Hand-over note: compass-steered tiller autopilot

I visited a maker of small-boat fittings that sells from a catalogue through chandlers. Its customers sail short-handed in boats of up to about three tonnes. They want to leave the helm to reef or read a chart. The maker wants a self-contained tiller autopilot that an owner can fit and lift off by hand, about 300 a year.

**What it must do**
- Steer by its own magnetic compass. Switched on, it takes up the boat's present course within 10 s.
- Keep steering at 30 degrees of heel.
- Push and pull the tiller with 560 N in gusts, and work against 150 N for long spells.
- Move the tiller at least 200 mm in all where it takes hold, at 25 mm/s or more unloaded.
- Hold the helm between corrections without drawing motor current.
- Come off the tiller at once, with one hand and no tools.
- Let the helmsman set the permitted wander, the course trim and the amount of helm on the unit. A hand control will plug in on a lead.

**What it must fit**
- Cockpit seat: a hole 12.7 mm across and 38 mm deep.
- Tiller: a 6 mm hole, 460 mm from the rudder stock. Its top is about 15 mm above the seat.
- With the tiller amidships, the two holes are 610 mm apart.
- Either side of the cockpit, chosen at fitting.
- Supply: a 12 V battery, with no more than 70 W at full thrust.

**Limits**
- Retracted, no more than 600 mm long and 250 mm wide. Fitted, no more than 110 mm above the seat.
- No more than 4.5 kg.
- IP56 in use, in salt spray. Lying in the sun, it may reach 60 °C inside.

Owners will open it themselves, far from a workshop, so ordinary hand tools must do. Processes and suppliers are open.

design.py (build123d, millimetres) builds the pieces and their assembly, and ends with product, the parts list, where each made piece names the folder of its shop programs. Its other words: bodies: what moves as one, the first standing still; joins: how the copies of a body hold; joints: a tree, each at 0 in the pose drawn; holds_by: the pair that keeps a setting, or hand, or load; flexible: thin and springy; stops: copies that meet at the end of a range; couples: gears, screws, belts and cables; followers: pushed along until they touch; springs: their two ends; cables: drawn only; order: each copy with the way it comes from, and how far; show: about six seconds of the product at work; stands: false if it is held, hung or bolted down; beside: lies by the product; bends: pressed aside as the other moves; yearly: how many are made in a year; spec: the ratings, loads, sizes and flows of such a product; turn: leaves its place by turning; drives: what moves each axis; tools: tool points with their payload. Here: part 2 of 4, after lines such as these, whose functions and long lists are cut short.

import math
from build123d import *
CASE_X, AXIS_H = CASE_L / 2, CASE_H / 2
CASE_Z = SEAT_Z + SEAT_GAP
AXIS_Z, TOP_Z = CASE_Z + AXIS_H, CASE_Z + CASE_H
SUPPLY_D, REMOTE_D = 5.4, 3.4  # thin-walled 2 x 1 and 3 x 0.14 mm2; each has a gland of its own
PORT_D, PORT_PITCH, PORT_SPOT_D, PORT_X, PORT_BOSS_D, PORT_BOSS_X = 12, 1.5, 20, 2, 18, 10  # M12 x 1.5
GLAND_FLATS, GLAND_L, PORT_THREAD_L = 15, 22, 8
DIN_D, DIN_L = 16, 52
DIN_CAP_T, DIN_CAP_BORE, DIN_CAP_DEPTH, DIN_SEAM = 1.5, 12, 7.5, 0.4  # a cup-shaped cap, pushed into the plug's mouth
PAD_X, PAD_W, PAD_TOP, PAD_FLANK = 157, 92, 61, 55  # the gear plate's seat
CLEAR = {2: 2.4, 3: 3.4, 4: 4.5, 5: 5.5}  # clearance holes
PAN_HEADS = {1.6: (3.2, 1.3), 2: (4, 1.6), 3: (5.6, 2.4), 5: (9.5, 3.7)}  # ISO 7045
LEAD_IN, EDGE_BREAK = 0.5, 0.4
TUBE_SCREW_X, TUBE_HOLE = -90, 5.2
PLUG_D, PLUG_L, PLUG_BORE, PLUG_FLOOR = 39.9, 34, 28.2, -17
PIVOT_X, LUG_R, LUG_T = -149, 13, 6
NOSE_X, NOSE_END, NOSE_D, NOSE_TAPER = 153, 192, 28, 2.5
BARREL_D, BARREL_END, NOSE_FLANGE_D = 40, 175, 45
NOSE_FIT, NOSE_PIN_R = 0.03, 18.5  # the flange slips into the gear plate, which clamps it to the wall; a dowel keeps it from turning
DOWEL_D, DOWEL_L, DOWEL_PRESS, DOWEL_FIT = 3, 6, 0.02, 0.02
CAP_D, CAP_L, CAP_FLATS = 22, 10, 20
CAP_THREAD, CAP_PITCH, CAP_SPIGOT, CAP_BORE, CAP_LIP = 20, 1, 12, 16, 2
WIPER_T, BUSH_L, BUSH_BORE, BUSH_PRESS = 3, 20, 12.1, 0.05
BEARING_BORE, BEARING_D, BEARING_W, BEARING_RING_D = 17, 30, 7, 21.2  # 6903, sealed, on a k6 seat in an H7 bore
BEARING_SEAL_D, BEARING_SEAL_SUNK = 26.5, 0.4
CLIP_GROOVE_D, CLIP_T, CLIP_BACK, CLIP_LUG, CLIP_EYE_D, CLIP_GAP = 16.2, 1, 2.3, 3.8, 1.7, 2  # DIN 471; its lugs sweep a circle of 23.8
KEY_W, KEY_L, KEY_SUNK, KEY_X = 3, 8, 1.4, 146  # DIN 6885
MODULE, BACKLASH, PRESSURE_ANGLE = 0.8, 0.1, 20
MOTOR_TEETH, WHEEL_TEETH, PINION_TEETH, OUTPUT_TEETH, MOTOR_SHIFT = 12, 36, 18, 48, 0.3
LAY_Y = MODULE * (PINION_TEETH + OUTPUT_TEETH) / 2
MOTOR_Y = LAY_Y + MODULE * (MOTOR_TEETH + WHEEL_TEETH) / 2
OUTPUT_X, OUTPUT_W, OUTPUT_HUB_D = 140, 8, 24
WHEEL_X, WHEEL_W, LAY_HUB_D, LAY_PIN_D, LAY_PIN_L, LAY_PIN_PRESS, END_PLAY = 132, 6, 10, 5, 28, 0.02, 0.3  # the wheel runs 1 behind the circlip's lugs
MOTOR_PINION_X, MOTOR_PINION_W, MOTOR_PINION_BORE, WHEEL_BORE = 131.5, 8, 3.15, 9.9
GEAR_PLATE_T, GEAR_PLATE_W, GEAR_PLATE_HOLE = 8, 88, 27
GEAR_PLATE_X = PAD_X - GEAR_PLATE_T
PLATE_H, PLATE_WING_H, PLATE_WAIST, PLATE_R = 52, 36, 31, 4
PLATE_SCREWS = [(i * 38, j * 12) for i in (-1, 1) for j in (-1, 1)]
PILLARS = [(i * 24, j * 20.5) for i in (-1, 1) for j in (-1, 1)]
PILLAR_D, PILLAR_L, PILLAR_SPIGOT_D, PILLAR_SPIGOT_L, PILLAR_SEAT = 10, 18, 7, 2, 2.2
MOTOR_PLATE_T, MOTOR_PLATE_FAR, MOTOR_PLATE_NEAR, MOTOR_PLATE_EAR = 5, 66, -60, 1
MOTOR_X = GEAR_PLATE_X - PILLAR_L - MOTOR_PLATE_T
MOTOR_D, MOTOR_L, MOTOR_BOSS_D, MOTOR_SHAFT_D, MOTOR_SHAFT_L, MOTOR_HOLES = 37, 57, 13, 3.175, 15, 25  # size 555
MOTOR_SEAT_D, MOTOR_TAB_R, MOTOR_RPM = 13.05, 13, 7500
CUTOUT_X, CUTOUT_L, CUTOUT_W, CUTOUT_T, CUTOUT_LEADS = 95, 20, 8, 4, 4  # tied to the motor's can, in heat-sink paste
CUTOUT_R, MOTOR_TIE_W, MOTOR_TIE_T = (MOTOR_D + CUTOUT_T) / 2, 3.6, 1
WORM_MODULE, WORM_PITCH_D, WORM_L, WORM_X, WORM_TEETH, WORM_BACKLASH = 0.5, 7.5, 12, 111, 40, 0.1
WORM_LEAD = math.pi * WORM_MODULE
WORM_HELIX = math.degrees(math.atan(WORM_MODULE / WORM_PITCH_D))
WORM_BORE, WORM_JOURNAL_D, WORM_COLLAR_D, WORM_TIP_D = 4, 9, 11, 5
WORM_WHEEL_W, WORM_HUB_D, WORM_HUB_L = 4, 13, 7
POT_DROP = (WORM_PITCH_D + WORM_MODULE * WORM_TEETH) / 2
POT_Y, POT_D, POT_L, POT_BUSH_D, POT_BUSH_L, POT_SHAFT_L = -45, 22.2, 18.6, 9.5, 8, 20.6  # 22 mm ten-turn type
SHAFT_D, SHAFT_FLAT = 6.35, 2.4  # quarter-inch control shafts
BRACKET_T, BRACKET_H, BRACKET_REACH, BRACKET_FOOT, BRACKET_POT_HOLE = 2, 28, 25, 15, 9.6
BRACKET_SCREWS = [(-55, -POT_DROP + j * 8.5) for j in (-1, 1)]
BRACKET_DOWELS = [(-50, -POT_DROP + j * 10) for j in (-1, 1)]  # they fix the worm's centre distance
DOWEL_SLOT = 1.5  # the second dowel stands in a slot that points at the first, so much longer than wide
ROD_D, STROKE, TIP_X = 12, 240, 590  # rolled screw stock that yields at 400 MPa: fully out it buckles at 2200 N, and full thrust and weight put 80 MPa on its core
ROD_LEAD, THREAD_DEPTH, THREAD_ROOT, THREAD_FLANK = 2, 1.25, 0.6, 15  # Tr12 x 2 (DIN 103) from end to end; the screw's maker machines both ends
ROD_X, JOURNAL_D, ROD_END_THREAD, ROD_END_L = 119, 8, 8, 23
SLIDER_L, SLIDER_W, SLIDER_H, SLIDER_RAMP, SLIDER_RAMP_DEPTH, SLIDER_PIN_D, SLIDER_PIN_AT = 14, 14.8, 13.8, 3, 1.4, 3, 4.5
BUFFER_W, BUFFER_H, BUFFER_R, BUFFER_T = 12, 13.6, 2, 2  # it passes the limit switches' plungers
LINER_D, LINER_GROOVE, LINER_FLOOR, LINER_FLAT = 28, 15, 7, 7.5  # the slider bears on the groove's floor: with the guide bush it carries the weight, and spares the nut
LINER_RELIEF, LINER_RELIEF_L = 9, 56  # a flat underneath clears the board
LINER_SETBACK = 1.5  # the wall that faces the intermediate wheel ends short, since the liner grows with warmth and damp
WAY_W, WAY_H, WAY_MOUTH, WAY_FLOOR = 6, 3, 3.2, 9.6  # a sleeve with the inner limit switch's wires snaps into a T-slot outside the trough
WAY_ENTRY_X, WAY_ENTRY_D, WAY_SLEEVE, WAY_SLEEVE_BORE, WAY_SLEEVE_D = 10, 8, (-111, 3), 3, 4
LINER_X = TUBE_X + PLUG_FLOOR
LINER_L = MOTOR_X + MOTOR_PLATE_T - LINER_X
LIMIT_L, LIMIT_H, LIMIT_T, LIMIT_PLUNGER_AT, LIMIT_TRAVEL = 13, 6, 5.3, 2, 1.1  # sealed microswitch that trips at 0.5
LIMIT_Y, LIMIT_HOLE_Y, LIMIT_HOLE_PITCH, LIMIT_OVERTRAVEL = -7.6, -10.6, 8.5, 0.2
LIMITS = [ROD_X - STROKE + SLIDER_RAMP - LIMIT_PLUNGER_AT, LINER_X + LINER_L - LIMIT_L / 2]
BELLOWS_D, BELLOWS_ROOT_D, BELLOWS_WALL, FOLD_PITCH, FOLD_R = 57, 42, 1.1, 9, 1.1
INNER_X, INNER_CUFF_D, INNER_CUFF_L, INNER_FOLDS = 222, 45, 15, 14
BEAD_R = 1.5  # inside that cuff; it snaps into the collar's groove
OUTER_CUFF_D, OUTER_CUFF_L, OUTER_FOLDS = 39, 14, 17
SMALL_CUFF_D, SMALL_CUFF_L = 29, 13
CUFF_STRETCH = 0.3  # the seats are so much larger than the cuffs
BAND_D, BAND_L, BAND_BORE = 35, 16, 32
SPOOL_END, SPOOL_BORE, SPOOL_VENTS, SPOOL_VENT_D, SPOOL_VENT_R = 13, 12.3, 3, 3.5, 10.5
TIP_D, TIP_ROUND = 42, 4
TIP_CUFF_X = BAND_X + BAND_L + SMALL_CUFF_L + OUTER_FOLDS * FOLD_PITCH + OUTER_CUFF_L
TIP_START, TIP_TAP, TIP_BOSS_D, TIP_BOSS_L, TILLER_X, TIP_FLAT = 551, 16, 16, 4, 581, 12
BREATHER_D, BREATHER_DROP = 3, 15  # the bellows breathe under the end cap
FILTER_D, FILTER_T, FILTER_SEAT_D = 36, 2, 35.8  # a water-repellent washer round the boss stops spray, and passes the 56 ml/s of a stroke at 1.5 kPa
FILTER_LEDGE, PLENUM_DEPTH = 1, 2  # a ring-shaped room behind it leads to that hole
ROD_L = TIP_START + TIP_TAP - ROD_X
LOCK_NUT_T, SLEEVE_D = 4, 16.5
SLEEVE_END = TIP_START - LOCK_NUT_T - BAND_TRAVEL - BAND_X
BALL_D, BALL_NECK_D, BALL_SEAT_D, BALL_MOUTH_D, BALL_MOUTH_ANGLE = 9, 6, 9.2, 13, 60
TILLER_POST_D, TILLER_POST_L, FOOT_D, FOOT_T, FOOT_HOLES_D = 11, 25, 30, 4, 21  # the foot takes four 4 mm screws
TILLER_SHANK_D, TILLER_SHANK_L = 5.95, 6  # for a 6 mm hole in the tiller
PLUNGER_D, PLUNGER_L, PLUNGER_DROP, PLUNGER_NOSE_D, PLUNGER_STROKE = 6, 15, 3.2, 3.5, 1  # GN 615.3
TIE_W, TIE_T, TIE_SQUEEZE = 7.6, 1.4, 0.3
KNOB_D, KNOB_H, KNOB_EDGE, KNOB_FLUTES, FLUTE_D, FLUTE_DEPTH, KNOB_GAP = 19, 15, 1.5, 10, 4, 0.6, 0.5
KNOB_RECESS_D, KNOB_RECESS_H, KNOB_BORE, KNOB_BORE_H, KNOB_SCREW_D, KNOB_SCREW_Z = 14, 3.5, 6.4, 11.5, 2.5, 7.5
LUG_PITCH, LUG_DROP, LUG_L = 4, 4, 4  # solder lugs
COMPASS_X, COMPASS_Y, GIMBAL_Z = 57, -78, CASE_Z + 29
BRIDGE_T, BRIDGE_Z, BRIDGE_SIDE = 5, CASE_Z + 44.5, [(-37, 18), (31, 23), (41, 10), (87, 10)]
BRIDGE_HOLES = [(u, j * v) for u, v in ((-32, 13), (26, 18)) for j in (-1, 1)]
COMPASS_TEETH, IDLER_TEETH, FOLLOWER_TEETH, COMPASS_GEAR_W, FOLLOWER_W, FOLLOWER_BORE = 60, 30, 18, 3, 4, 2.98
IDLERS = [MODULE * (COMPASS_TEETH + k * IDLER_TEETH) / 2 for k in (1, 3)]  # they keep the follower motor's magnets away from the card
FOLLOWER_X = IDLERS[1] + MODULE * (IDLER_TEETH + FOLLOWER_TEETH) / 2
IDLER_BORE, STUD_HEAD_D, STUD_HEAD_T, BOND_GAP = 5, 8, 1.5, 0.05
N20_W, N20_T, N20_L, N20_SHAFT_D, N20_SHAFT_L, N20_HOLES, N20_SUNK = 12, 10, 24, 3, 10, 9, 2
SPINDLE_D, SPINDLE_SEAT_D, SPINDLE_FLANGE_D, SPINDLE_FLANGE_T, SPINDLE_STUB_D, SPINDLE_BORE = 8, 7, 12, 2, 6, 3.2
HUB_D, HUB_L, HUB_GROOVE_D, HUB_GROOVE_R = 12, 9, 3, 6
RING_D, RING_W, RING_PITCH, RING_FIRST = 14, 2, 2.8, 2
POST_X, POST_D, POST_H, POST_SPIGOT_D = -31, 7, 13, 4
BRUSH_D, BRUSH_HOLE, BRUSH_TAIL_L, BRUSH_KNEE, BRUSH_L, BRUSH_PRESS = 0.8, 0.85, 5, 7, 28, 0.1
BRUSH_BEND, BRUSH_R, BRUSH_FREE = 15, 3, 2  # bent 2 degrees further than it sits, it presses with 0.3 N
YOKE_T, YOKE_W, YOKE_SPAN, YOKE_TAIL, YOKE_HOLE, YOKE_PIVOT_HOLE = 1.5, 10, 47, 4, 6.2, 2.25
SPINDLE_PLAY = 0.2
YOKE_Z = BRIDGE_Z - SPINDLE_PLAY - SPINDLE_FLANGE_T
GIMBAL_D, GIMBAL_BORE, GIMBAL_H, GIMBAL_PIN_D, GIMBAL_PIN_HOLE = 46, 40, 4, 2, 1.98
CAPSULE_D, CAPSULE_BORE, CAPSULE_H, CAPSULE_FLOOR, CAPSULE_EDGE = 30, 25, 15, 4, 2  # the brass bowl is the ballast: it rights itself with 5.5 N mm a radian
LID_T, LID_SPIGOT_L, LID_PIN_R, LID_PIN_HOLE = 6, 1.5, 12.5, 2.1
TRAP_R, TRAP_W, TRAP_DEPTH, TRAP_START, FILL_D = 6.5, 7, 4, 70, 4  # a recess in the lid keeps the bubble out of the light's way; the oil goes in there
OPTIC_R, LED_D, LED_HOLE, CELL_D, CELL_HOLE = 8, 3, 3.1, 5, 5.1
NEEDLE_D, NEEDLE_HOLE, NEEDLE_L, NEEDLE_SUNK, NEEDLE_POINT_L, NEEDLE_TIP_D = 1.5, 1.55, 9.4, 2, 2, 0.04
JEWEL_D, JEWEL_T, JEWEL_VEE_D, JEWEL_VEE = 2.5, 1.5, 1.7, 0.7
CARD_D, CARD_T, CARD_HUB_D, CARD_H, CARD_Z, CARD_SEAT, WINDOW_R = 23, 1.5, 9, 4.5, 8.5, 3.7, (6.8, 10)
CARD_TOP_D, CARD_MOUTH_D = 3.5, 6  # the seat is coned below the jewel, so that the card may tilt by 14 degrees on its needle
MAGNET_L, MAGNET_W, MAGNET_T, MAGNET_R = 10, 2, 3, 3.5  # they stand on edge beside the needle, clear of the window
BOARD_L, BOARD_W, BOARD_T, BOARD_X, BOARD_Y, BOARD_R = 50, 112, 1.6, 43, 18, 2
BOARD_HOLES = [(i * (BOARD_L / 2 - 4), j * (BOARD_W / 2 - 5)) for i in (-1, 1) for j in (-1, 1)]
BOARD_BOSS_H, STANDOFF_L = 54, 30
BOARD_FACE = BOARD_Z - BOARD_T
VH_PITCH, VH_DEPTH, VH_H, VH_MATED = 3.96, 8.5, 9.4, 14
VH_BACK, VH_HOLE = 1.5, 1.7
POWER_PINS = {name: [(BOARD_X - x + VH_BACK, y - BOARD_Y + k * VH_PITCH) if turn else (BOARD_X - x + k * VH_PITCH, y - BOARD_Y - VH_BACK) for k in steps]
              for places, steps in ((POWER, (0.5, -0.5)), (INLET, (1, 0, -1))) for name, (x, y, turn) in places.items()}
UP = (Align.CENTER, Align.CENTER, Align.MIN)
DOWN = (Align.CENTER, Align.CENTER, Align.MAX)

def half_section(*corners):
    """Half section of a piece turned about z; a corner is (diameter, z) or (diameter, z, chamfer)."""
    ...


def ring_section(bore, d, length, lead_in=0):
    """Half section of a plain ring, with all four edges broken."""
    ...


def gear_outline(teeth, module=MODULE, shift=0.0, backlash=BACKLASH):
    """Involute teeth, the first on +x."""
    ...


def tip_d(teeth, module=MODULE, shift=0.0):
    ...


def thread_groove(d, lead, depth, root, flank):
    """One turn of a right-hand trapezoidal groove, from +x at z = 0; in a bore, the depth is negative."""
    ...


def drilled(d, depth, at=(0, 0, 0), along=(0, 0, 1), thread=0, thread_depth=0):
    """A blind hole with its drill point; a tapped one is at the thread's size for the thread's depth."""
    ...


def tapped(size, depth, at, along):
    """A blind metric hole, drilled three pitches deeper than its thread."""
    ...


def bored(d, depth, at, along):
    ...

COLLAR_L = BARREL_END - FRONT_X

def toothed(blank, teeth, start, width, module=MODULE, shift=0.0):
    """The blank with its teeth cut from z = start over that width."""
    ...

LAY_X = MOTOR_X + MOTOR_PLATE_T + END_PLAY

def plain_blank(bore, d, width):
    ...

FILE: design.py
def lay_wheel_blank():
    return plain_blank(WHEEL_BORE, tip_d(WHEEL_TEETH, shift=-MOTOR_SHIFT), WHEEL_W)


def make_lay_wheel():
    return toothed(lay_wheel_blank(), WHEEL_TEETH, 0, WHEEL_W, shift=-MOTOR_SHIFT)


def motor_pinion_blank():
    return plain_blank(MOTOR_PINION_BORE, tip_d(MOTOR_TEETH, shift=MOTOR_SHIFT), MOTOR_PINION_W)


def make_motor_pinion():
    return toothed(motor_pinion_blank(), MOTOR_TEETH, 0, MOTOR_PINION_W, shift=MOTOR_SHIFT)


WORM_START = WORM_X - WORM_L / 2
WORM_D, WORM_DEPTH = WORM_PITCH_D + 2 * WORM_MODULE, 2.25 * WORM_MODULE
WORM_ROOT = WORM_LEAD / 2 + WORM_BACKLASH - 2.5 * WORM_MODULE * math.tan(math.radians(PRESSURE_ANGLE))
WORM_GEAR_Z = OUTPUT_X - WORM_START


def feedback_spindle_blank():
    journal, collar, face, end = (x - WORM_START for x in (MOTOR_X, LAY_X, GEAR_PLATE_X - END_PLAY, PAD_X - 2))
    stub, d, teeth_end = WORM_BORE + 0.04, tip_d(PINION_TEETH), WORM_GEAR_Z + OUTPUT_W
    with BuildPart() as blank:
        revolve(half_section((0, 0), (stub, 0, 0.3), (stub, WORM_L), (WORM_D, WORM_L), (WORM_D, journal - 1), (WORM_JOURNAL_D - 0.05, journal),
                             (WORM_JOURNAL_D - 0.05, collar), (WORM_COLLAR_D, collar), (WORM_COLLAR_D, WORM_GEAR_Z), (d, WORM_GEAR_Z), (d, teeth_end),
                             (WORM_COLLAR_D, teeth_end), (WORM_COLLAR_D, face), (WORM_TIP_D - 0.05, face), (WORM_TIP_D - 0.05, end, LEAD_IN), (0, end)), Axis.Z)
    return blank.part


def make_feedback_spindle():
    """A pinion on the output gear; it carries the worm that turns the potentiometer."""
    return toothed(feedback_spindle_blank(), PINION_TEETH, WORM_GEAR_Z, OUTPUT_W)


def worm_blank():
    return plain_blank(WORM_BORE, WORM_D, WORM_L)


def make_worm():
    groove = thread_groove(WORM_D, WORM_LEAD, WORM_DEPTH, WORM_ROOT, PRESSURE_ANGLE)
    with BuildPart() as worm:
        add(worm_blank())
        with Locations(*[(0, 0, k * WORM_LEAD) for k in range(-1, math.ceil(WORM_L / WORM_LEAD) + 1)]):
            add(groove, mode=Mode.SUBTRACT)
    return worm.part


WORM_SCREW_Z = WORM_WHEEL_W + WORM_HUB_L / 2


def worm_wheel_blank():
    d, length = tip_d(WORM_TEETH, WORM_MODULE), WORM_WHEEL_W + WORM_HUB_L
    with BuildPart() as blank:
        revolve(half_section((KNOB_BORE, 0), (d, 0), (d, WORM_WHEEL_W), (WORM_HUB_D, WORM_WHEEL_W),
                             (WORM_HUB_D, length, LEAD_IN), (KNOB_BORE, length, 0.3)), Axis.Z)
    return blank.part


def make_worm_wheel():
    twist = math.degrees(WORM_WHEEL_W * math.tan(math.radians(WORM_HELIX)) / (WORM_MODULE * WORM_TEETH / 2))
    with BuildPart() as wheel:
        add(Solid.extrude_linear_with_rotation(gear_outline(WORM_TEETH, WORM_MODULE), (0, 0, 0), (0, 0, WORM_WHEEL_W), twist))
        add(bored(KNOB_BORE, WORM_WHEEL_W, (0, 0, 0), (0, 0, 1)), mode=Mode.SUBTRACT)
        add(worm_wheel_blank().split(Plane.XY.offset(WORM_WHEEL_W)))
        add(bored(3, WORM_HUB_D, (0, 0, WORM_SCREW_Z), (1, 0, 0)), mode=Mode.SUBTRACT)
    return wheel.part


# ================================================================ gearbox frame
def gear_plate_outline():
    wing = [(GEAR_PLATE_W / 2, PLATE_WING_H / 2), (PLATE_WAIST + 4, PLATE_WING_H / 2), (PLATE_WAIST - 2, PLATE_H / 2)]
    top = wing + [(-u, v) for u, v in reversed(wing)]
    with BuildSketch() as outline:
        Polygon(*top, *[(-u, -v) for u, v in top], align=None)
        fillet(outline.vertices(), PLATE_R + 0.5)
    return outline.sketch


def make_gear_plate():
    with BuildPart() as plate:
        extrude(gear_plate_outline(), GEAR_PLATE_T)
        with Locations((0, 0, GEAR_PLATE_T)):
            CounterBoreHole(GEAR_PLATE_HOLE / 2, NOSE_FLANGE_D / 2, PAD_X - NOSE_X)
            with Locations(*PLATE_SCREWS):
                Hole(4 / 2)
            with Locations((LAY_Y, 0)):
                Hole((LAY_PIN_D - LAY_PIN_PRESS) / 2)
            with Locations((-LAY_Y, 0)):
                Hole(WORM_TIP_D / 2)
            with Locations((0, NOSE_PIN_R)):
                Hole((DOWEL_D - DOWEL_PRESS) / 2)
        with Locations(*[Pos(u, v) * Rot(180, 0, 0) for u, v in PILLARS]):
            CounterBoreHole(4 / 2, PILLAR_SPIGOT_D / 2, PILLAR_SEAT)
    return plate.part


MOTOR_SCREWS = [(MOTOR_Y, j * MOTOR_HOLES / 2) for j in (-1, 1)]


def motor_plate_outline():
    wing = [(MOTOR_PLATE_FAR, PLATE_WING_H / 2), (PLATE_WAIST + 4, PLATE_WING_H / 2), (PLATE_WAIST - 2, PLATE_H / 2)]
    ear = [(-PLATE_WAIST, PLATE_H / 2), (-PLATE_WAIST - 10, MOTOR_PLATE_EAR), (MOTOR_PLATE_NEAR, MOTOR_PLATE_EAR), (MOTOR_PLATE_NEAR, -PLATE_H / 2 - 1)]
    with BuildSketch() as outline:
        Polygon(*wing, *ear, (PLATE_WAIST - 2, -PLATE_H / 2 - 1), *[(u, -v) for u, v in reversed(wing[:2])], align=None)
        fillet(outline.vertices(), PLATE_R + 0.5)
    return outline.sketch


def make_motor_plate():
    with BuildPart() as plate:
        extrude(motor_plate_outline(), MOTOR_PLATE_T)
        with Locations((0, 0, MOTOR_PLATE_T)):
            for d, places in ((PLUG_BORE, [(0, 0)]), (MOTOR_SEAT_D, [(MOTOR_Y, 0)]), (LAY_PIN_D + LAY_PIN_PRESS, [(LAY_Y, 0)]),
                              (WORM_JOURNAL_D, [(-LAY_Y, 0)]), (CLEAR[3], MOTOR_SCREWS), (3, BRACKET_SCREWS), (DOWEL_D - DOWEL_PRESS, BRACKET_DOWELS)):
                with Locations(*places):
                    Hole(d / 2)
            with Locations(*PILLARS):
                CounterBoreHole(CLEAR[4] / 2, PILLAR_SPIGOT_D / 2, PILLAR_SEAT)
        Cone(PLUG_BORE / 2 + 1, PLUG_BORE / 2, 1, align=UP, mode=Mode.SUBTRACT)  # leads the liner in
    return plate.part


def make_pillar():
    spigot, end = PILLAR_SPIGOT_D - 0.06, PILLAR_L + PILLAR_SPIGOT_L
    with BuildPart() as pillar:
        revolve(half_section((CLEAR[4], -PILLAR_SPIGOT_L), (spigot, -PILLAR_SPIGOT_L, 0.3), (spigot, 0), (PILLAR_D, 0), (PILLAR_D, PILLAR_L),
                             (spigot, PILLAR_L), (spigot, end, 0.3), (CLEAR[4], end)), Axis.Z)
    return pillar.part


FOOT_SCREWS, FOOT_DOWELS = ([(z + POT_DROP, POT_Y + BRACKET_T - y) for y, z in places] for places in (BRACKET_SCREWS, BRACKET_DOWELS))
BRACKET_POT = MOTOR_X - WORM_X


def make_bracket():
    """An angle: the long leg along +x carries the potentiometer, the foot stands up along +z."""
    foot = BRACKET_FOOT + BRACKET_T
    with BuildPart() as bracket:
        with BuildSketch(Plane.XZ) as side:
            Polygon((0, 0), (BRACKET_REACH, 0), (BRACKET_REACH, BRACKET_T), (BRACKET_T, BRACKET_T), (BRACKET_T, foot), (0, foot), align=None)
            fillet(side.vertices().sort_by_distance((0, 0))[0], 2 * BRACKET_T)
            fillet(side.vertices().sort_by_distance((BRACKET_T, BRACKET_T))[0], BRACKET_T)
        extrude(amount=BRACKET_H / 2, both=True)
        add(bored(BRACKET_POT_HOLE, BRACKET_T, (BRACKET_POT, 0, 0), (0, 0, 1)), mode=Mode.SUBTRACT)
        with BuildSketch(Plane.YZ):
            with Locations(*FOOT_SCREWS):
                Circle(CLEAR[3] / 2)
            with Locations(FOOT_DOWELS[0]):
                Circle((DOWEL_D + DOWEL_FIT) / 2)
            with Locations(FOOT_DOWELS[1]):
                SlotCenterToCenter(DOWEL_SLOT, DOWEL_D + DOWEL_FIT)
        extrude(amount=BRACKET_T, mode=Mode.SUBTRACT)
    return bracket.part


# ================================================================ rod
JOURNAL_L = SLIDER_L + BUFFER_T
ROD_SHOULDER = ROD_L - ROD_END_L


def make_rod():
    groove = thread_groove(ROD_D, ROD_LEAD, THREAD_DEPTH, THREAD_ROOT, THREAD_FLANK)
    with BuildPart() as rod:
        revolve(half_section((0, 0), (JOURNAL_D - 0.03, 0, LEAD_IN), (JOURNAL_D - 0.03, JOURNAL_L), (ROD_D, JOURNAL_L, 1.4),
                             (ROD_D, ROD_SHOULDER, 1.4), (ROD_END_THREAD, ROD_SHOULDER), (ROD_END_THREAD, ROD_L, 1), (0, ROD_L)), Axis.Z)
        with Locations(*[(0, 0, JOURNAL_L + k * ROD_LEAD) for k in range(-1, (ROD_SHOULDER - JOURNAL_L) // ROD_LEAD + 1)]):
            add(groove, mode=Mode.SUBTRACT)
        add(bored(SLIDER_PIN_D, 2 * ROD_D, (0, -ROD_D, SLIDER_PIN_AT), (0, 1, 0)), mode=Mode.SUBTRACT)
    return rod.part


def slider_outline():
    """The slider's plan; at each end of the stroke a limit switch has just climbed a ramp."""
    low, high, end = SLIDER_W / 2 - SLIDER_RAMP_DEPTH, SLIDER_W / 2, SLIDER_L / 2
    crest = LIMITS[1] + LIMIT_PLUNGER_AT - ROD_X - end
    side = [(low, -end), (high, SLIDER_RAMP - end), (high, crest), (low, crest + SLIDER_RAMP), (low, end)]
    with BuildSketch() as plan:
        Polygon(*side, *[(-u, v) for u, v in reversed(side)], align=None)
        fillet(plan.vertices().group_by(Axis.Y)[-2], PLATE_R + 0.5)
    return plan.sketch


def make_slider():
    with BuildPart() as slider:
        extrude(slider_outline(), SLIDER_H / 2, both=True)
        with Locations((0, SLIDER_PIN_AT - SLIDER_L / 2)):
            Hole(SLIDER_PIN_D / 2)
        add(bored(JOURNAL_D, SLIDER_L, (0, -SLIDER_L / 2, 0), (0, 1, 0)), mode=Mode.SUBTRACT)
    return slider.part


def make_buffer():
    with BuildPart() as buffer:
        with BuildSketch():
            RectangleRounded(BUFFER_W, BUFFER_H, BUFFER_R)
            Circle((JOURNAL_D - 0.2) / 2, mode=Mode.SUBTRACT)
        extrude(amount=BUFFER_T)
    return buffer.part


LINER_HOLES = [(LIMIT_HOLE_Y, x - LINER_X + side * LIMIT_HOLE_PITCH / 2) for x in LIMITS for side in (-1, 1)]
LINER_KEY_Z, LINER_RELIEF_Z, NOTCH_L = TUBE_SCREW_X - LINER_X, BOARD_X - LINER_X, LIMIT_L + 1
WAY_START, WAY_ENTRY = NOTCH_L + WAY_W / 4, WAY_ENTRY_X - LINER_X


def make_liner():
    """A trough, open upward, with a notch for a limit switch at each end and a T-slot for the inner one's wires."""
    with BuildPart() as liner:
        with BuildSketch():
            Circle(LINER_D / 2)
            with Locations((0, LINER_FLAT)):
                Rectangle(LINER_D, LINER_D, align=(Align.CENTER, Align.MIN), mode=Mode.SUBTRACT)
            with Locations((0, -LINER_FLOOR)):
                Rectangle(LINER_GROOVE, LINER_D, align=(Align.CENTER, Align.MIN), mode=Mode.SUBTRACT)
        extrude(amount=LINER_L)
        with Locations((0, -LIMIT_T / 2, 0), (0, -LIMIT_T / 2, LINER_L - NOTCH_L)):
            Box(LINER_D, LINER_D, NOTCH_L, align=(Align.MAX, Align.MIN, Align.MIN), mode=Mode.SUBTRACT)
        with Locations((0, -LINER_FLOOR, LINER_L)):
            Box(LINER_D, LINER_D, LINER_SETBACK, align=(Align.MIN, Align.MIN, Align.MAX), mode=Mode.SUBTRACT)
        with Locations((0, -LINER_RELIEF, LINER_RELIEF_Z)):
            Box(LINER_D, LINER_D, LINER_RELIEF_L, align=(Align.CENTER, Align.MAX, Align.CENTER), mode=Mode.SUBTRACT)
        for start, width, height in ((WAY_START, WAY_W, WAY_H), (NOTCH_L, WAY_MOUTH, LINER_D)):
            with BuildSketch(Plane((-WAY_FLOOR, 0, 0), (0, 0, 1), (-1, 0, 0))):
                SlotCenterPoint(((start + WAY_ENTRY) / 2, 0), (start, 0), width)
            extrude(amount=height, mode=Mode.SUBTRACT)
        add(bored(WAY_ENTRY_D, LINER_D, (-WAY_FLOOR, 0, WAY_ENTRY), (-1, 0, 0)), mode=Mode.SUBTRACT)
        add([bored(2, LINER_D, (u, 0, z), (0, -1, 0)) for u, z in LINER_HOLES], mode=Mode.SUBTRACT)
        add(bored(TUBE_HOLE, LINER_D, (0, 0, LINER_KEY_Z), (0, -1, 0)), mode=Mode.SUBTRACT)
    return liner.part


def bellows_line(cuff_d, cuff_l, folds):
    """The middle of a bellows' wall, from its large cuff to its small one."""
    lift = 0.9
    crest, root = (BELLOWS_D - BELLOWS_WALL) / 2 + lift, (BELLOWS_ROOT_D + BELLOWS_WALL) / 2 - lift
    large, small, end = (cuff_d + BELLOWS_WALL) / 2, (SMALL_CUFF_D + BELLOWS_WALL) / 2, cuff_l + folds * FOLD_PITCH
    zigzag = [(crest if k % 2 else root, cuff_l + k * FOLD_PITCH / 2) for k in range(1, 2 * folds)]
    return [(large, 0), (large, cuff_l), *zigzag, (small, end), (small, end + SMALL_CUFF_L)]


def bellows_face(cuff_d, cuff_l, folds, bead, side):
    """The outer (1) or inner (-1) face of a bellows' wall, as a line in the xz plane."""
    middle = [Vector(r, 0, z) for r, z in bellows_line(cuff_d, cuff_l, folds)]
    ways = [(b - a).normalized() for a, b in zip(middle, middle[1:])]
    out = [Vector(w.Z, 0, -w.X) * (side * BELLOWS_WALL / 2) for w in ways]
    edges, last = [], middle[0] + out[0]
    if bead and side < 0:
        start, crown, end = (last + Vector(u * bead, 0, COLLAR_L / 2 + v * bead) for u, v in ((0, -1), (-1, 0), (0, 1)))
        edges, last = [Edge.make_line(last, start), Edge.make_three_point_arc(start, crown, end)], end
    for corner, a, b, na, nb in zip(middle[1:], ways, ways[1:], out, out[1:]):
        back = FOLD_R * math.tan(math.radians(a.get_angle(b)) / 2)
        start, end = corner - a * back + na, corner + b * back + nb
        edges += [Edge.make_line(last, start), Edge.make_tangent_arc(start, a, end)]
        last = end
    return [*edges, Edge.make_line(last, middle[-1] + out[-1])]


def bellows(*sizes):
    outer, inner = bellows_face(*sizes, 1), bellows_face(*sizes, -1)
    ends = [Edge.make_line(outer[0] @ 0, inner[0] @ 0), Edge.make_line(outer[-1] @ 1, inner[-1] @ 1)]
    with BuildPart() as boot:
        revolve(Face(Wire([*outer, *inner, *ends])), Axis.Z)
    return boot.part


INNER_BELLOWS, OUTER_BELLOWS = (INNER_CUFF_D, INNER_CUFF_L, INNER_FOLDS, BEAD_R), (OUTER_CUFF_D, OUTER_CUFF_L, OUTER_FOLDS, 0)


def make_inner_bellows():
    return bellows(*INNER_BELLOWS)


def make_outer_bellows():
    return bellows(*OUTER_BELLOWS)


def make_band():
    with BuildPart() as band:
        revolve(ring_section(BAND_BORE, BAND_D, BAND_L, 0.4), Axis.Z)
    return band.part


def spool_blank():
    seat, cuff, end = BAND_BORE + 0.1, SMALL_CUFF_D + CUFF_STRETCH, BAND_L + SPOOL_END
    with BuildPart() as spool:
        revolve(half_section((SPOOL_BORE, -SPOOL_END, 1), (cuff, -SPOOL_END, 1), (cuff, 0), (seat, 0, LEAD_IN), (seat, BAND_L, LEAD_IN),
                             (cuff, BAND_L), (cuff, end, 1), (SLEEVE_D, end), (SLEEVE_D, SLEEVE_END), (SPOOL_BORE, SLEEVE_END, 0.3)), Axis.Z)
    return spool.part


def make_spool():
    """The band's support: it slides on the rod and lets air pass; its sleeve keeps the outer bellows from being crushed."""
    with BuildPart() as spool:
        add(spool_blank())
        with PolarLocations(SPOOL_VENT_R, SPOOL_VENTS):
            Hole(SPOOL_VENT_D / 2)
    return spool.part


TIP_L, TIP_SHOULDER, TIP_SOCKET_Z = TIP_X - TIP_START, TIP_CUFF_X - TIP_START, TILLER_X - TIP_START
TIP_FLAT_Z = TIP_SHOULDER + 0.9


def tip_blank():
    cuff = OUTER_CUFF_D + CUFF_STRETCH
    with BuildPart() as tip:
        revolve(half_section((0, 0), (TIP_BOSS_D, 0, LEAD_IN), (TIP_BOSS_D, TIP_BOSS_L), (cuff, TIP_BOSS_L, 1), (cuff, TIP_SHOULDER),
                             (TIP_D, TIP_SHOULDER), (TIP_D, TIP_L), (0, TIP_L)), Axis.Z)
        fillet(tip.edges().sort_by(Axis.Z)[-1], TIP_ROUND)
        add(tapped(ROD_END_THREAD, TIP_TAP + 2, (0, 0, 0), (0, 0, 1)), mode=Mode.SUBTRACT)
    return tip.part


def make_tip():
    with BuildPart() as tip:
        add(tip_blank())
        with Locations((0, -TIP_FLAT, TIP_FLAT_Z)):
            Box(TIP_D, TIP_D, TIP_L, align=(Align.CENTER, Align.MAX, Align.MIN), mode=Mode.SUBTRACT)
        flare = (BALL_MOUTH_D - BALL_SEAT_D) / 2 / math.tan(math.radians(BALL_MOUTH_ANGLE / 2))
        seat = half_section((0, 0), (BALL_MOUTH_D, 0), (BALL_SEAT_D, flare), (BALL_SEAT_D, TIP_FLAT + BALL_D / 2), (0, TIP_FLAT + BALL_D / 2))
        add(Plane((0, -TIP_FLAT, TIP_SOCKET_Z), z_dir=(0, 1, 0)) * Solid.revolve(seat, 360, Axis.Z), mode=Mode.SUBTRACT)
        add(bored(PLUNGER_D, TIP_D, (0, -PLUNGER_DROP, TIP_SOCKET_Z), (1, 0, 0)), mode=Mode.SUBTRACT)
        for ledge, depth in ((0, FILTER_T), (FILTER_LEDGE, FILTER_T + PLENUM_DEPTH)):
            with BuildSketch(Plane.XY.offset(TIP_BOSS_L)):
                Circle(FILTER_SEAT_D / 2 - ledge)
                Circle(TIP_BOSS_D / 2 + ledge, mode=Mode.SUBTRACT)
            extrude(amount=depth, mode=Mode.SUBTRACT)
        add(bored(BREATHER_D, TIP_L, (0, -BREATHER_DROP, 0), (0, 0, 1)), mode=Mode.SUBTRACT)
    return tip.part


FOOT_HOLES = [(FOOT_HOLES_D / 2 * math.cos(a), FOOT_HOLES_D / 2 * math.sin(a)) for a in map(math.radians, range(45, 360, 90))]


def tiller_pin_blank():
    sole = -TILLER_POST_L - FOOT_T
    with BuildPart() as pin:
        revolve(half_section((0, 0), (BALL_NECK_D, 0), (BALL_NECK_D, -BALL_NECK_D / 2), (TILLER_POST_D, -TILLER_POST_L, LEAD_IN), (FOOT_D, -TILLER_POST_L, LEAD_IN),
                             (FOOT_D, sole), (TILLER_SHANK_D, sole), (TILLER_SHANK_D, sole - TILLER_SHANK_L, LEAD_IN), (0, sole - TILLER_SHANK_L)), Axis.Z)
        Sphere(BALL_D / 2)
        fillet(pin.edges().filter_by(lambda e: abs((e @ 0).Z - (e @ 0.4).Z) < 0.01 and e.length > 1).sort_by(Axis.Z)[-1], 1.5)
    return pin.part


def make_tiller_pin():
    """A ball on a tapered post, tall enough for the tiller to swing under the bellows."""
    with BuildPart() as pin:
        add(tiller_pin_blank())
        with Locations(*FOOT_HOLES):
            Hole(CLEAR[4] / 2)
    return pin.part


# ================================================================ compass
BRIDGE_SOCKETS = [(u, 0) for u in (POST_X, *IDLERS)]


def make_bridge():
    with BuildPart() as bridge:
        with BuildSketch() as plan:
            Polygon(*[(u, -v) for u, v in BRIDGE_SIDE], *reversed(BRIDGE_SIDE), align=None)
            fillet(plan.vertices(), PLATE_R + 0.5)
            for d, places in ((SPINDLE_D + 0.1, [(0, 0)]), (CLEAR[3], BRIDGE_HOLES), (POST_SPIGOT_D, BRIDGE_SOCKETS), (4.2, [(FOLLOWER_X, 0)])):
                with Locations(*places):
                    Circle(d / 2, mode=Mode.SUBTRACT)
        extrude(amount=BRIDGE_T)
        with Locations(*[(FOLLOWER_X, side * N20_HOLES / 2, BRIDGE_T) for side in (-1, 1)]):
            CounterBoreHole(0.9, 1.75, N20_SUNK)
    return bridge.part


SPINDLE_STEP = SPINDLE_FLANGE_T + BRIDGE_T + 2 * SPINDLE_PLAY
COMPASS_GEAR_Z = YOKE_Z + SPINDLE_STEP
SPINDLE_FOOT, SPINDLE_TOP = -YOKE_T - 0.5, SPINDLE_STEP + COMPASS_GEAR_W + HUB_L


def make_spindle():
    with BuildPart() as spindle:
        revolve(half_section((SPINDLE_BORE, SPINDLE_FOOT), (SPINDLE_STUB_D, SPINDLE_FOOT, 0.3), (SPINDLE_STUB_D, 0), (SPINDLE_FLANGE_D, 0),
                             (SPINDLE_FLANGE_D, SPINDLE_FLANGE_T), (SPINDLE_D, SPINDLE_FLANGE_T), (SPINDLE_D, SPINDLE_STEP),
                             (SPINDLE_SEAT_D + 0.06, SPINDLE_STEP), (SPINDLE_SEAT_D + 0.06, SPINDLE_TOP, 0.4), (SPINDLE_BORE, SPINDLE_TOP, 0.4)), Axis.Z)
    return spindle.part


def compass_gear_blank():
    d, top = tip_d(COMPASS_TEETH), COMPASS_GEAR_W + HUB_L
    with BuildPart() as blank:
        revolve(half_section((SPINDLE_SEAT_D, 0), (d, 0), (d, COMPASS_GEAR_W), (HUB_D - BOND_GAP, COMPASS_GEAR_W),
                             (HUB_D - BOND_GAP, top, LEAD_IN), (SPINDLE_SEAT_D, top)), Axis.Z)
    return blank.part


def make_compass_gear():
    with BuildPart() as gear:
        add(toothed(compass_gear_blank(), COMPASS_TEETH, 0, COMPASS_GEAR_W))
        with Locations((HUB_GROOVE_R, 0, COMPASS_GEAR_W + 1)):  # the way for the rings' wires
            Cylinder(HUB_GROOVE_D / 2, HUB_L, align=UP, mode=Mode.SUBTRACT)
    return gear.part


def follower_pinion_blank():
    return plain_blank(FOLLOWER_BORE, tip_d(FOLLOWER_TEETH), FOLLOWER_W)


def make_follower_pinion():
    return toothed(follower_pinion_blank(), FOLLOWER_TEETH, 0, FOLLOWER_W)


def idler_blank():
    return plain_blank(IDLER_BORE, tip_d(IDLER_TEETH), COMPASS_GEAR_W)


def make_idler():
    return toothed(idler_blank(), IDLER_TEETH, 0, COMPASS_GEAR_W)


def make_idler_stud():
    spigot, journal, under = POST_SPIGOT_D - BOND_GAP, IDLER_BORE - 0.08, COMPASS_GEAR_W + 2 * SPINDLE_PLAY
    with BuildPart() as stud:
        revolve(half_section((0, -BRIDGE_T), (spigot, -BRIDGE_T, 0.4), (spigot, 0), (journal, 0), (journal, under), (STUD_HEAD_D, under),
                             (STUD_HEAD_D, under + STUD_HEAD_T), (0, under + STUD_HEAD_T)), Axis.Z)
    return stud.part

def make_slip_ring():
    with BuildPart() as ring:
        revolve(half_section((HUB_D, 0, 0.3), (RING_D, 0), (RING_D, RING_W), (HUB_D, RING_W)), Axis.Z)
    return ring.part


RING_LEVELS = [COMPASS_GEAR_Z + COMPASS_GEAR_W + RING_FIRST + k * RING_PITCH for k in range(3)]
BRUSH_LEVELS = [z - BRIDGE_Z - BRIDGE_T for z in RING_LEVELS]


def post_blank():
    with BuildPart() as post:
        revolve(half_section((0, -BRIDGE_T), (POST_SPIGOT_D - BOND_GAP, -BRIDGE_T, 0.4), (POST_SPIGOT_D - BOND_GAP, 0),
                             (POST_D, 0), (POST_D, POST_H, LEAD_IN), (0, POST_H)), Axis.Z)
    return post.part


def make_post():
    with BuildPart() as post:
        add(post_blank())
        add([bored(BRUSH_HOLE, 2 * POST_D, (-POST_D, 0, z), (1, 0, 0)) for z in BRUSH_LEVELS], mode=Mode.SUBTRACT)
    return post.part


def make_brush():
    """Its origin is on the post's axis."""
    knee = Vector(BRUSH_KNEE, 0)
    with BuildPart() as brush:
        with BuildLine():
            FilletPolyline((-BRUSH_TAIL_L, 0), knee, knee + Vector(BRUSH_L, 0).rotate(Axis.Z, -BRUSH_BEND), radius=BRUSH_R)
        with BuildSketch(Plane.YZ.offset(-BRUSH_TAIL_L)):
            Circle(BRUSH_D / 2)
        sweep()
    return brush.part


YOKE_DROP = YOKE_Z - GIMBAL_Z


def make_yoke():
    """A stirrup, open downward; its origin is on top of its back."""
    with BuildPart() as yoke:
        with BuildSketch(Plane.XZ):
            with Locations((0, -YOKE_DROP - YOKE_TAIL)):
                RectangleRounded(YOKE_SPAN + 2 * YOKE_T, 2 * (YOKE_DROP + YOKE_TAIL), 2 * YOKE_T)
                RectangleRounded(YOKE_SPAN, 2 * (YOKE_DROP + YOKE_TAIL - YOKE_T), YOKE_T, mode=Mode.SUBTRACT)
        extrude(amount=YOKE_W / 2, both=True)
        split(bisect_by=Plane.XY.offset(-YOKE_DROP - YOKE_TAIL))
        Hole(YOKE_HOLE / 2)
        add(bored(YOKE_PIVOT_HOLE, 2 * YOKE_SPAN, (-YOKE_SPAN, 0, -YOKE_DROP), (1, 0, 0)), mode=Mode.SUBTRACT)
    return yoke.part


def gimbal_blank():
    with BuildPart() as ring:
        revolve(Pos(0, 0, -GIMBAL_H / 2) * ring_section(GIMBAL_BORE, GIMBAL_D, GIMBAL_H), Axis.Z)
    return ring.part


def make_gimbal():
    with BuildPart() as ring:
        add(gimbal_blank())
        add([bored(GIMBAL_PIN_HOLE, GIMBAL_D, (0, 0, 0), way) for way in ((1, 0, 0), (0, 1, 0), (-1, 0, 0), (0, -1, 0))], mode=Mode.SUBTRACT)
    return ring.part


def capsule_blank():
    with BuildPart() as cup:
        revolve(half_section((0, 0), (CAPSULE_D, 0, CAPSULE_EDGE), (CAPSULE_D, CAPSULE_H), (CAPSULE_BORE, CAPSULE_H, 0.3),
                             (CAPSULE_BORE, CAPSULE_FLOOR), (0, CAPSULE_FLOOR)), Axis.Z)
    return cup.part


def make_capsule():
    with BuildPart() as cup:
        add(capsule_blank())
        add([drilled(NEEDLE_HOLE, NEEDLE_SUNK, (0, 0, CAPSULE_FLOOR), (0, 0, -1)),
             bored(LED_HOLE, CAPSULE_FLOOR, (OPTIC_R, 0, 0), (0, 0, 1))], mode=Mode.SUBTRACT)
    return cup.part


def lid_blank():
    spigot, low = CAPSULE_BORE - 0.1, -LID_T / 2 - LID_SPIGOT_L
    with BuildPart() as lid:
        revolve(half_section((0, low), (spigot, low, 0.3), (spigot, -LID_T / 2), (CAPSULE_D, -LID_T / 2), (CAPSULE_D, LID_T / 2, 1), (0, LID_T / 2)), Axis.Z)
    return lid.part


LID_PIN_DEPTH = CAPSULE_D / 2 - LID_PIN_R + 0.1


def trap_outline():
    with BuildSketch() as trap:
        SlotArc(Edge.make_circle(TRAP_R, start_angle=TRAP_START, end_angle=360 - TRAP_START), TRAP_W)
    return trap.sketch


def make_lid():
    with BuildPart() as lid:
        add(lid_blank())
        extrude(Pos(0, 0, -LID_T / 2 - LID_SPIGOT_L) * trap_outline(), TRAP_DEPTH, dir=(0, 0, 1), mode=Mode.SUBTRACT)
        with Locations((OPTIC_R, 0)):
            Hole(CELL_HOLE / 2)
        with Locations((-TRAP_R, 0)):
            Hole(FILL_D / 2)
        add([drilled(LID_PIN_HOLE, LID_PIN_DEPTH, (0, side * CAPSULE_D / 2, 0), (0, -side, 0)) for side in (-1, 1)], mode=Mode.SUBTRACT)
    return lid.part


def make_needle():
    with BuildPart() as needle:
        revolve(half_section((0, 0), (NEEDLE_D, 0, 0.2), (NEEDLE_D, NEEDLE_L - NEEDLE_POINT_L), (NEEDLE_TIP_D, NEEDLE_L), (0, NEEDLE_L)), Axis.Z)
    return needle.part


def card_blank():
    with BuildPart() as card:
        revolve(half_section((0, 0), (CARD_D, 0), (CARD_D, CARD_T), (CARD_HUB_D, CARD_T), (CARD_TOP_D, CARD_H), (0, CARD_H)), Axis.Z)
        Cylinder((JEWEL_D + BOND_GAP) / 2, CARD_SEAT, align=UP, mode=Mode.SUBTRACT)
        Cone(CARD_MOUTH_D / 2, 0, CARD_MOUTH_D / 2, align=UP, mode=Mode.SUBTRACT)
    return card.part


def card_windows():
    """One open half, so that only one heading gives a steady null; its edge lies on +x, where the light passes."""
    with BuildSketch() as windows:
        Circle(WINDOW_R[1])
        Circle(WINDOW_R[0], mode=Mode.SUBTRACT)
        Rectangle(CARD_D, CARD_D, align=(Align.CENTER, Align.MAX), mode=Mode.SUBTRACT)
        fillet(windows.vertices(), 1.1)
    return windows.sketch


def make_card():
    with BuildPart() as card:
        add(card_blank())
        extrude(card_windows(), CARD_T, dir=(0, 0, 1), mode=Mode.SUBTRACT)
    return card.part


def make_board():
    """Its parts stand on +z, which faces the cover."""
    with BuildPart() as board:
        with BuildSketch():
            RectangleRounded(BOARD_L, BOARD_W, BOARD_R)
            with Locations(*BOARD_HOLES):
                Circle(1.6, mode=Mode.SUBTRACT)
            with Locations(*[pin for pins in POWER_PINS.values() for pin in pins]):
                Circle(VH_HOLE / 2, mode=Mode.SUBTRACT)
        extrude(amount=BOARD_T)
    return board.part


# ================================================================ bought parts
def make_screw(kind, d, length):
    """Button, cap, pan or countersunk head; the shank points to -z."""
    pan_d, pan_h = PAN_HEADS.get(d, (0, 0))
    head = {"button": [(1.9 * d, 0), (1.9 * d, 0.1 * d), (1.7 * d, 0.23 * d), (1.3 * d, 0.42 * d), (0.8 * d, 0.55 * d)],
            "cap": [(1.5 * d + 1, 0), (1.5 * d + 1, d, 0.1 * d)],
            "pan": [(pan_d, 0), (pan_d, 0.45 * pan_h), (0.6 * pan_d, pan_h)],
            "countersunk": [(2.24 * d, 0)]}[kind]
    top, under = head[-1][1], -0.62 * d if kind == "countersunk" else 0
    with BuildPart() as screw:
        revolve(half_section((0, -length), (d, -length, 0.12 * d), (d, under), *head, (0, top)), Axis.Z)
        with BuildSketch(Plane.XY.offset(top)):
            if kind == "pan":
                Rectangle(d, 0.2 * d)
                Rectangle(0.2 * d, d)
            else:
                RegularPolygon((0.39 if kind == "cap" else 0.3) * d, 6, major_radius=False)
        extrude(amount=-0.4 * d, mode=Mode.SUBTRACT)
    return screw.part


def make_set_screw(d, length):
    with BuildPart() as screw:
        revolve(half_section((0, -length), (d, -length, 0.12 * d), (d, 0), (0, 0)), Axis.Z)
        with BuildSketch():
            RegularPolygon(d / 4, 6, major_radius=False)
        extrude(amount=-0.65 * d, mode=Mode.SUBTRACT)
    return screw.part


def make_hex_nut(d, flats, height):
    with BuildPart() as nut:
        with BuildSketch():
            RegularPolygon(flats / 2, 6, major_radius=False)
            Circle(d / 2, mode=Mode.SUBTRACT)
        extrude(amount=height)
    return nut.part


def make_ring(bore, d, length):
    with BuildPart() as ring:
        revolve(ring_section(bore, d, length), Axis.Z)
    return ring.part


def make_dowel(d, length):
    with BuildPart() as pin:
        Cylinder(d / 2, length, align=UP)
        chamfer(pin.edges().filter_by(GeomType.CIRCLE), 0.1 * d)
    return pin.part


def make_o_ring(bore, cord):
    with BuildPart() as ring:
        Torus((bore + cord) / 2, cord / 2)
    return ring.part


def make_circlip():
    """Widest on -x, and half as wide beside the lugs on +x."""
    r, lug_r = CLIP_GROOVE_D / 2, CLIP_LUG / 2 - 0.1
    eye_y = CLIP_GAP / 2 + lug_r + 0.1
    eye_x = math.sqrt((r + CLIP_LUG - lug_r) ** 2 - eye_y ** 2)
    with BuildPart() as clip:
        with BuildSketch():
            with Locations((-CLIP_BACK / 4, 0)):
                Circle(r + 0.75 * CLIP_BACK)
            with Locations((eye_x, eye_y), (eye_x, -eye_y)):
                SlotCenterPoint((-lug_r, 0), (0, 0), 2 * lug_r)
                Circle(CLIP_EYE_D / 2, mode=Mode.SUBTRACT)
            Circle(r, mode=Mode.SUBTRACT)
            Rectangle(CLIP_GROOVE_D, CLIP_GAP, align=(Align.MIN, Align.CENTER), mode=Mode.SUBTRACT)
        extrude(amount=CLIP_T)
    return clip.part


def make_outer_ring():
    """A bearing's outer ring, with its seals sunk below both faces."""
    bore, near, far = BEARING_RING_D + 0.6, BEARING_SEAL_SUNK, BEARING_W - BEARING_SEAL_SUNK
    with BuildPart() as ring:
        revolve(half_section((bore, near), (BEARING_SEAL_D, near), (BEARING_SEAL_D, 0), (BEARING_D, 0), (BEARING_D, BEARING_W),
                             (BEARING_SEAL_D, BEARING_W), (BEARING_SEAL_D, far), (bore, far)), Axis.Z)
    return ring.part


def make_key():
    with BuildPart() as key:
        with BuildSketch():
            SlotOverall(KEY_L, KEY_W)
        extrude(amount=KEY_W)
    return key.part


def make_standoff():
    with BuildPart() as standoff:
        with BuildSketch():
            RegularPolygon(2.75, 6, major_radius=False)
        extrude(amount=STANDOFF_L)
        Cylinder(1.5, 7, align=UP, mode=Mode.SUBTRACT)
        with Locations((0, 0, STANDOFF_L)):
            Cylinder(1.5, 6, align=UP)
    return standoff.part


def make_motor():
    with BuildPart() as motor:
        revolve(half_section((0, -MOTOR_L - 3), (MOTOR_BOSS_D, -MOTOR_L - 3, 1), (MOTOR_BOSS_D, -MOTOR_L), (MOTOR_D - 1, -MOTOR_L, 1), (MOTOR_D - 1, -46),
                             (MOTOR_D, -46), (MOTOR_D, -10), (MOTOR_D - 1, -10), (MOTOR_D - 1, 0, 1), (MOTOR_BOSS_D, 0), (MOTOR_BOSS_D, 4, LEAD_IN),
                             (MOTOR_SHAFT_D + 0.05, 4), (MOTOR_SHAFT_D + 0.05, -50), (0, -50)), Axis.Z)
        add([bored(3, 4, (0, v, 0), (0, 0, -1)) for _, v in MOTOR_SCREWS], mode=Mode.SUBTRACT)
        with Locations((-MOTOR_TAB_R, 0, -MOTOR_L), (MOTOR_TAB_R, 0, -MOTOR_L)):
            Box(0.6, 3.8, 5, align=DOWN)
    return motor.part


def make_shaft(d, start, end, flat=0.0, flat_l=0.0):
    """The moving part of a motor or control, with a flat on +x."""
    with BuildPart() as shaft:
        revolve(half_section((0, start), (d, start), (d, end, 0.3), (0, end)), Axis.Z)
        if flat:
            with Locations((flat, 0, end)):
                Box(d, d, flat_l, align=(Align.MIN, Align.CENTER, Align.MAX), mode=Mode.SUBTRACT)
    return shaft.part


def make_potentiometer(d, depth, bush_d, bush_l, switch=False):
    """Body below z = 0, threaded bush above, solder lugs on +y."""
    with BuildPart() as pot:
        revolve(half_section((0, -depth), (d, -depth, LEAD_IN), (d, 0), (bush_d, 0), (bush_d, bush_l),
                             (SHAFT_D + 0.05, bush_l), (SHAFT_D + 0.05, -5), (0, -5)), Axis.Z)
        with Locations(*[(k * LUG_PITCH, d / 2, -LUG_DROP) for k in (-1, 0, 1)], *[(k * LUG_PITCH, d / 2, LUG_DROP - depth) for k in (-1, 1) if switch]):
            Box(2, 2 * LUG_L, 0.6)
    return pot.part


def make_limit_switch():
    """Its plunger faces +y."""
    with BuildPart() as switch:
        Box(LIMIT_L, LIMIT_H, LIMIT_T, align=(Align.CENTER, Align.MAX, Align.CENTER))
        with Locations(*[(side * LIMIT_HOLE_PITCH / 2, LIMIT_HOLE_Y - LIMIT_Y) for side in (-1, 1)]):
            Hole(1.1)
        add(bored(2.05, 4, (LIMIT_PLUNGER_AT, 0, 0), (0, -1, 0)), mode=Mode.SUBTRACT)
    return switch.part


def make_ball_nosed(d, length, nose_d):
    """A pin whose round nose is at the origin and points to +z."""
    with BuildPart() as pin:
        with Locations((0, 0, -nose_d / 2)):
            Sphere(nose_d / 2, arc_size1=0, align=None)
            Cylinder(d / 2, length, align=DOWN)
    return pin.part


PLUNGER_FACE = PLUNGER_STROKE - PLUNGER_NOSE_D / 2


def make_plunger():
    """Its origin is its ball's centre."""
    with BuildPart() as plunger:
        with Locations((0, 0, PLUNGER_FACE + PLUNGER_L)):
            add(make_set_screw(PLUNGER_D, PLUNGER_L))
        Sphere(PLUNGER_NOSE_D / 2)
    return plunger.part


def make_follower_motor():
    with BuildPart() as motor:
        Box(N20_T, N20_W, 9, align=DOWN)
        with BuildSketch():
            Circle(N20_W / 2)
            Rectangle(N20_T, N20_W, mode=Mode.INTERSECT)
        extrude(amount=-N20_L)
        Cylinder(2, 0.7, align=UP)
        add(bored(N20_SHAFT_D + 0.05, 6.7, (0, 0, 0.7), (0, 0, -1)), mode=Mode.SUBTRACT)
        add([bored(1.6, 2.5, (0, side * N20_HOLES / 2, 0), (0, 0, -1)) for side in (-1, 1)], mode=Mode.SUBTRACT)
        with Locations((0, -4, -N20_L), (0, 4, -N20_L)):
            Box(1.5, 0.4, 2, align=DOWN)
    return motor.part


def make_led():
    with BuildPart() as led:
        revolve(half_section((0, 0), (3.8, 0), (3.8, 1), (LED_D, 1), (LED_D, 5.2, 1), (0, 5.2)), Axis.Z)
        with Locations((0, -1.27), (0, 1.27)):
            Box(0.5, 0.5, 1, align=DOWN)
    return led.part


def make_photocell():
    with BuildPart() as cell:
        Cylinder(CELL_D / 2, LID_T + LID_SPIGOT_L, align=DOWN)
        with Locations((0, -1.5), (0, 1.5)):
            Box(0.5, 0.5, 1.5, align=UP)
    return cell.part


def make_jewel():
    with BuildPart() as jewel:
        revolve(half_section((JEWEL_VEE_D, -JEWEL_T), (JEWEL_D, -JEWEL_T), (JEWEL_D, 0), (0, 0), (0, JEWEL_VEE - JEWEL_T)), Axis.Z)
    return jewel.part


def make_magnet():
    with BuildPart() as magnet:
        Box(MAGNET_W, MAGNET_L, MAGNET_T, align=DOWN)
    return magnet.part


def make_gland(lead_d):
    """Its seal is closed on a lead of that diameter."""
    with BuildPart() as gland:
        revolve(half_section((7, -PORT_THREAD_L), (PORT_D, -PORT_THREAD_L), (PORT_D, 5.5), (GLAND_FLATS - 0.4, 5.5), (GLAND_FLATS - 0.4, 18), (13, 20.5), (10, GLAND_L),
                             (7, GLAND_L), (lead_d, GLAND_L - 1), (lead_d, 11), (7, 11)), Axis.Z)
        add(make_hex_nut(PORT_D - 1, GLAND_FLATS, 3.5))
        with Locations((0, 0, 7)):
            add(make_hex_nut(PORT_D - 1, GLAND_FLATS, 9))
    return gland.part


def make_vent():
    with BuildPart() as vent:
        revolve(half_section((5, -PORT_THREAD_L), (PORT_D, -PORT_THREAD_L), (PORT_D, 0), (15, 0), (15, 5.5, 1.5), (0, 5.5), (0, 3), (5, 3)), Axis.Z)
        add(make_hex_nut(PORT_D, 16, 2.5))
    return vent.part


def make_tie(bore):
    """A closed cable tie, its head on -y."""
    with BuildPart() as tie:
        revolve(ring_section(bore, bore + 2 * TIE_T, TIE_W), Axis.Z)
        with Locations((0, -bore / 2 - TIE_T / 2, TIE_W / 2)):
            Box(7, 5, TIE_W + 1, align=(Align.CENTER, Align.MAX, Align.CENTER))
    return tie.part


def make_cutout():
    with BuildPart() as cutout:
        with BuildSketch():
            SlotOverall(CUTOUT_W, CUTOUT_T, rotation=90)
        extrude(amount=CUTOUT_L)
    return cutout.part


def tied_outline(grow):
    """What a band encloses that is drawn round the motor and, on -x, the cut-out."""
    can_r, edge_r, edge = MOTOR_D / 2 + grow, CUTOUT_T / 2 + grow, Vector(-CUTOUT_R, (CUTOUT_W - CUTOUT_T) / 2)
    normal = edge.normalized().rotate(Axis.Z, -math.degrees(math.acos((can_r - edge_r) / edge.length)))
    on_can, on_edge, back = normal * can_r, edge + normal * edge_r, edge - Vector(edge_r, 0)
    with BuildSketch() as outline:
        with BuildLine():
            RadiusArc((can_r, 0), on_can, -can_r)
            Line(on_can, on_edge)
            RadiusArc(on_edge, back, -edge_r)
            Line(back, (back.X, 0))
            mirror(about=Plane.XZ)
        make_face()
    return outline.sketch


def make_motor_tie():
    """Its head is on -y."""
    with BuildPart() as tie:
        with BuildSketch():
            add(tied_outline(MOTOR_TIE_T - TIE_SQUEEZE / 2))
            add(tied_outline(-TIE_SQUEEZE / 2), mode=Mode.SUBTRACT)
        extrude(amount=MOTOR_TIE_W / 2, both=True)
        with Locations((0, -(MOTOR_D + MOTOR_TIE_T) / 2, 0)):
            Box(5, 4, MOTOR_TIE_W + 2, align=(Align.CENTER, Align.MAX, Align.CENTER))
    return tie.part


def make_plug(ways, pitch, depth, mated):
    """A crimp housing with its keying rib on +y; the wires leave at z = mated."""
    with BuildPart() as plug:
        with Locations((0, 0, 2)):
            Box(ways * pitch + 0.6, depth - 1.7, mated - 2, align=UP)
            Box(1, depth / 2, mated - 2, align=(Align.CENTER, Align.MIN, Align.MIN))
    return plug.part


def make_header(ways, pitch, depth, height):
    with BuildPart() as header:
        Box(ways * pitch + 2.4, depth, height, align=UP)
        add(make_plug(ways, pitch, depth, 2 * height), mode=Mode.SUBTRACT)
    return header.part


def make_din_plug():
    """Its sealing cap is shut over the three sunk contacts, as it is while no hand control is on."""
    seam, floor = DIN_L - DIN_CAP_T, DIN_L - DIN_CAP_DEPTH
    with BuildPart() as plug:
        revolve(half_section((REMOTE_D, 0), (6, 0), (9, 18), (DIN_D, 21), (DIN_D, seam - DIN_SEAM), (DIN_D - 2 * DIN_SEAM, seam), (DIN_D, seam + DIN_SEAM),
                             (DIN_D, DIN_L, LEAD_IN), (DIN_CAP_BORE, DIN_L), (DIN_CAP_BORE, floor), (0, floor), (0, 18), (REMOTE_D, 18)), Axis.Z)
    return plug.part


# ================================================================ places
def at(x, y=0.0, z=0.0, base=CASE_Z):
    """A place on or beside the rod's axis, facing along the rod; base is the height of the housing's underside."""
    return Location((x, y, base + AXIS_H + z)) * Plane.YZ.location


def facing(point, way, x_dir=None):
    return Plane(origin=point, x_dir=x_dir, z_dir=way).location


def in_port(y, z):
    return facing((PORT_X, y, CASE_Z + z), (-1, 0, 0), (0, 1, 0))


def compass(z, x=0.0, y=0.0):
    return Location((COMPASS_X + x, COMPASS_Y + y, z))


def standing(x, y, turn):
    return Location((x, y, BOARD_FACE)) * Rot(0, 0, turn) * Rot(180, 0, 0)


def lying(x, y, turn):
    return Location((x, y, BOARD_FACE - VH_DEPTH / 2)) * Rot(0, 0, turn) * Rot(-90, 0, 0)


PIVOT, TILLER = (PIVOT_X, 0, AXIS_Z), (TILLER_X, 0, AXIS_Z)
POT = (WORM_X, POT_Y, AXIS_Z - POT_DROP)
KNOB_Z = TOP_Z + KNOB_GAP
WIPER_X = NOSE_END + CAP_L - CAP_LIP - WIPER_T
BRUSH_OFFSET = (RING_D + BRUSH_D) / 2 - BRUSH_PRESS - BRUSH_KNEE * math.sin(math.radians(BRUSH_BEND))
BRUSH_ANGLE = BRUSH_BEND + math.degrees(math.asin(BRUSH_OFFSET / -POST_X))
PLUNGER_Y = math.sqrt(((BALL_D + PLUNGER_NOSE_D) / 2) ** 2 - PLUNGER_DROP ** 2)
PLUG_AT, PLUG_WAY = (-164, 214, 8), (0.92, 0.39, 0)

if __name__ == "__main__":
    pot_place = facing(POT, (0, 1, 0), (0, 0, -1))
    worm_place = at(WORM_START, -LAY_Y) * Rot(0, 0, 180 / PINION_TEETH)
    wheel_place = facing((WORM_X, WORM_WHEEL_W / 2 - LAY_Y, POT[2]), (0, -1, 0), (0, 0, -1))
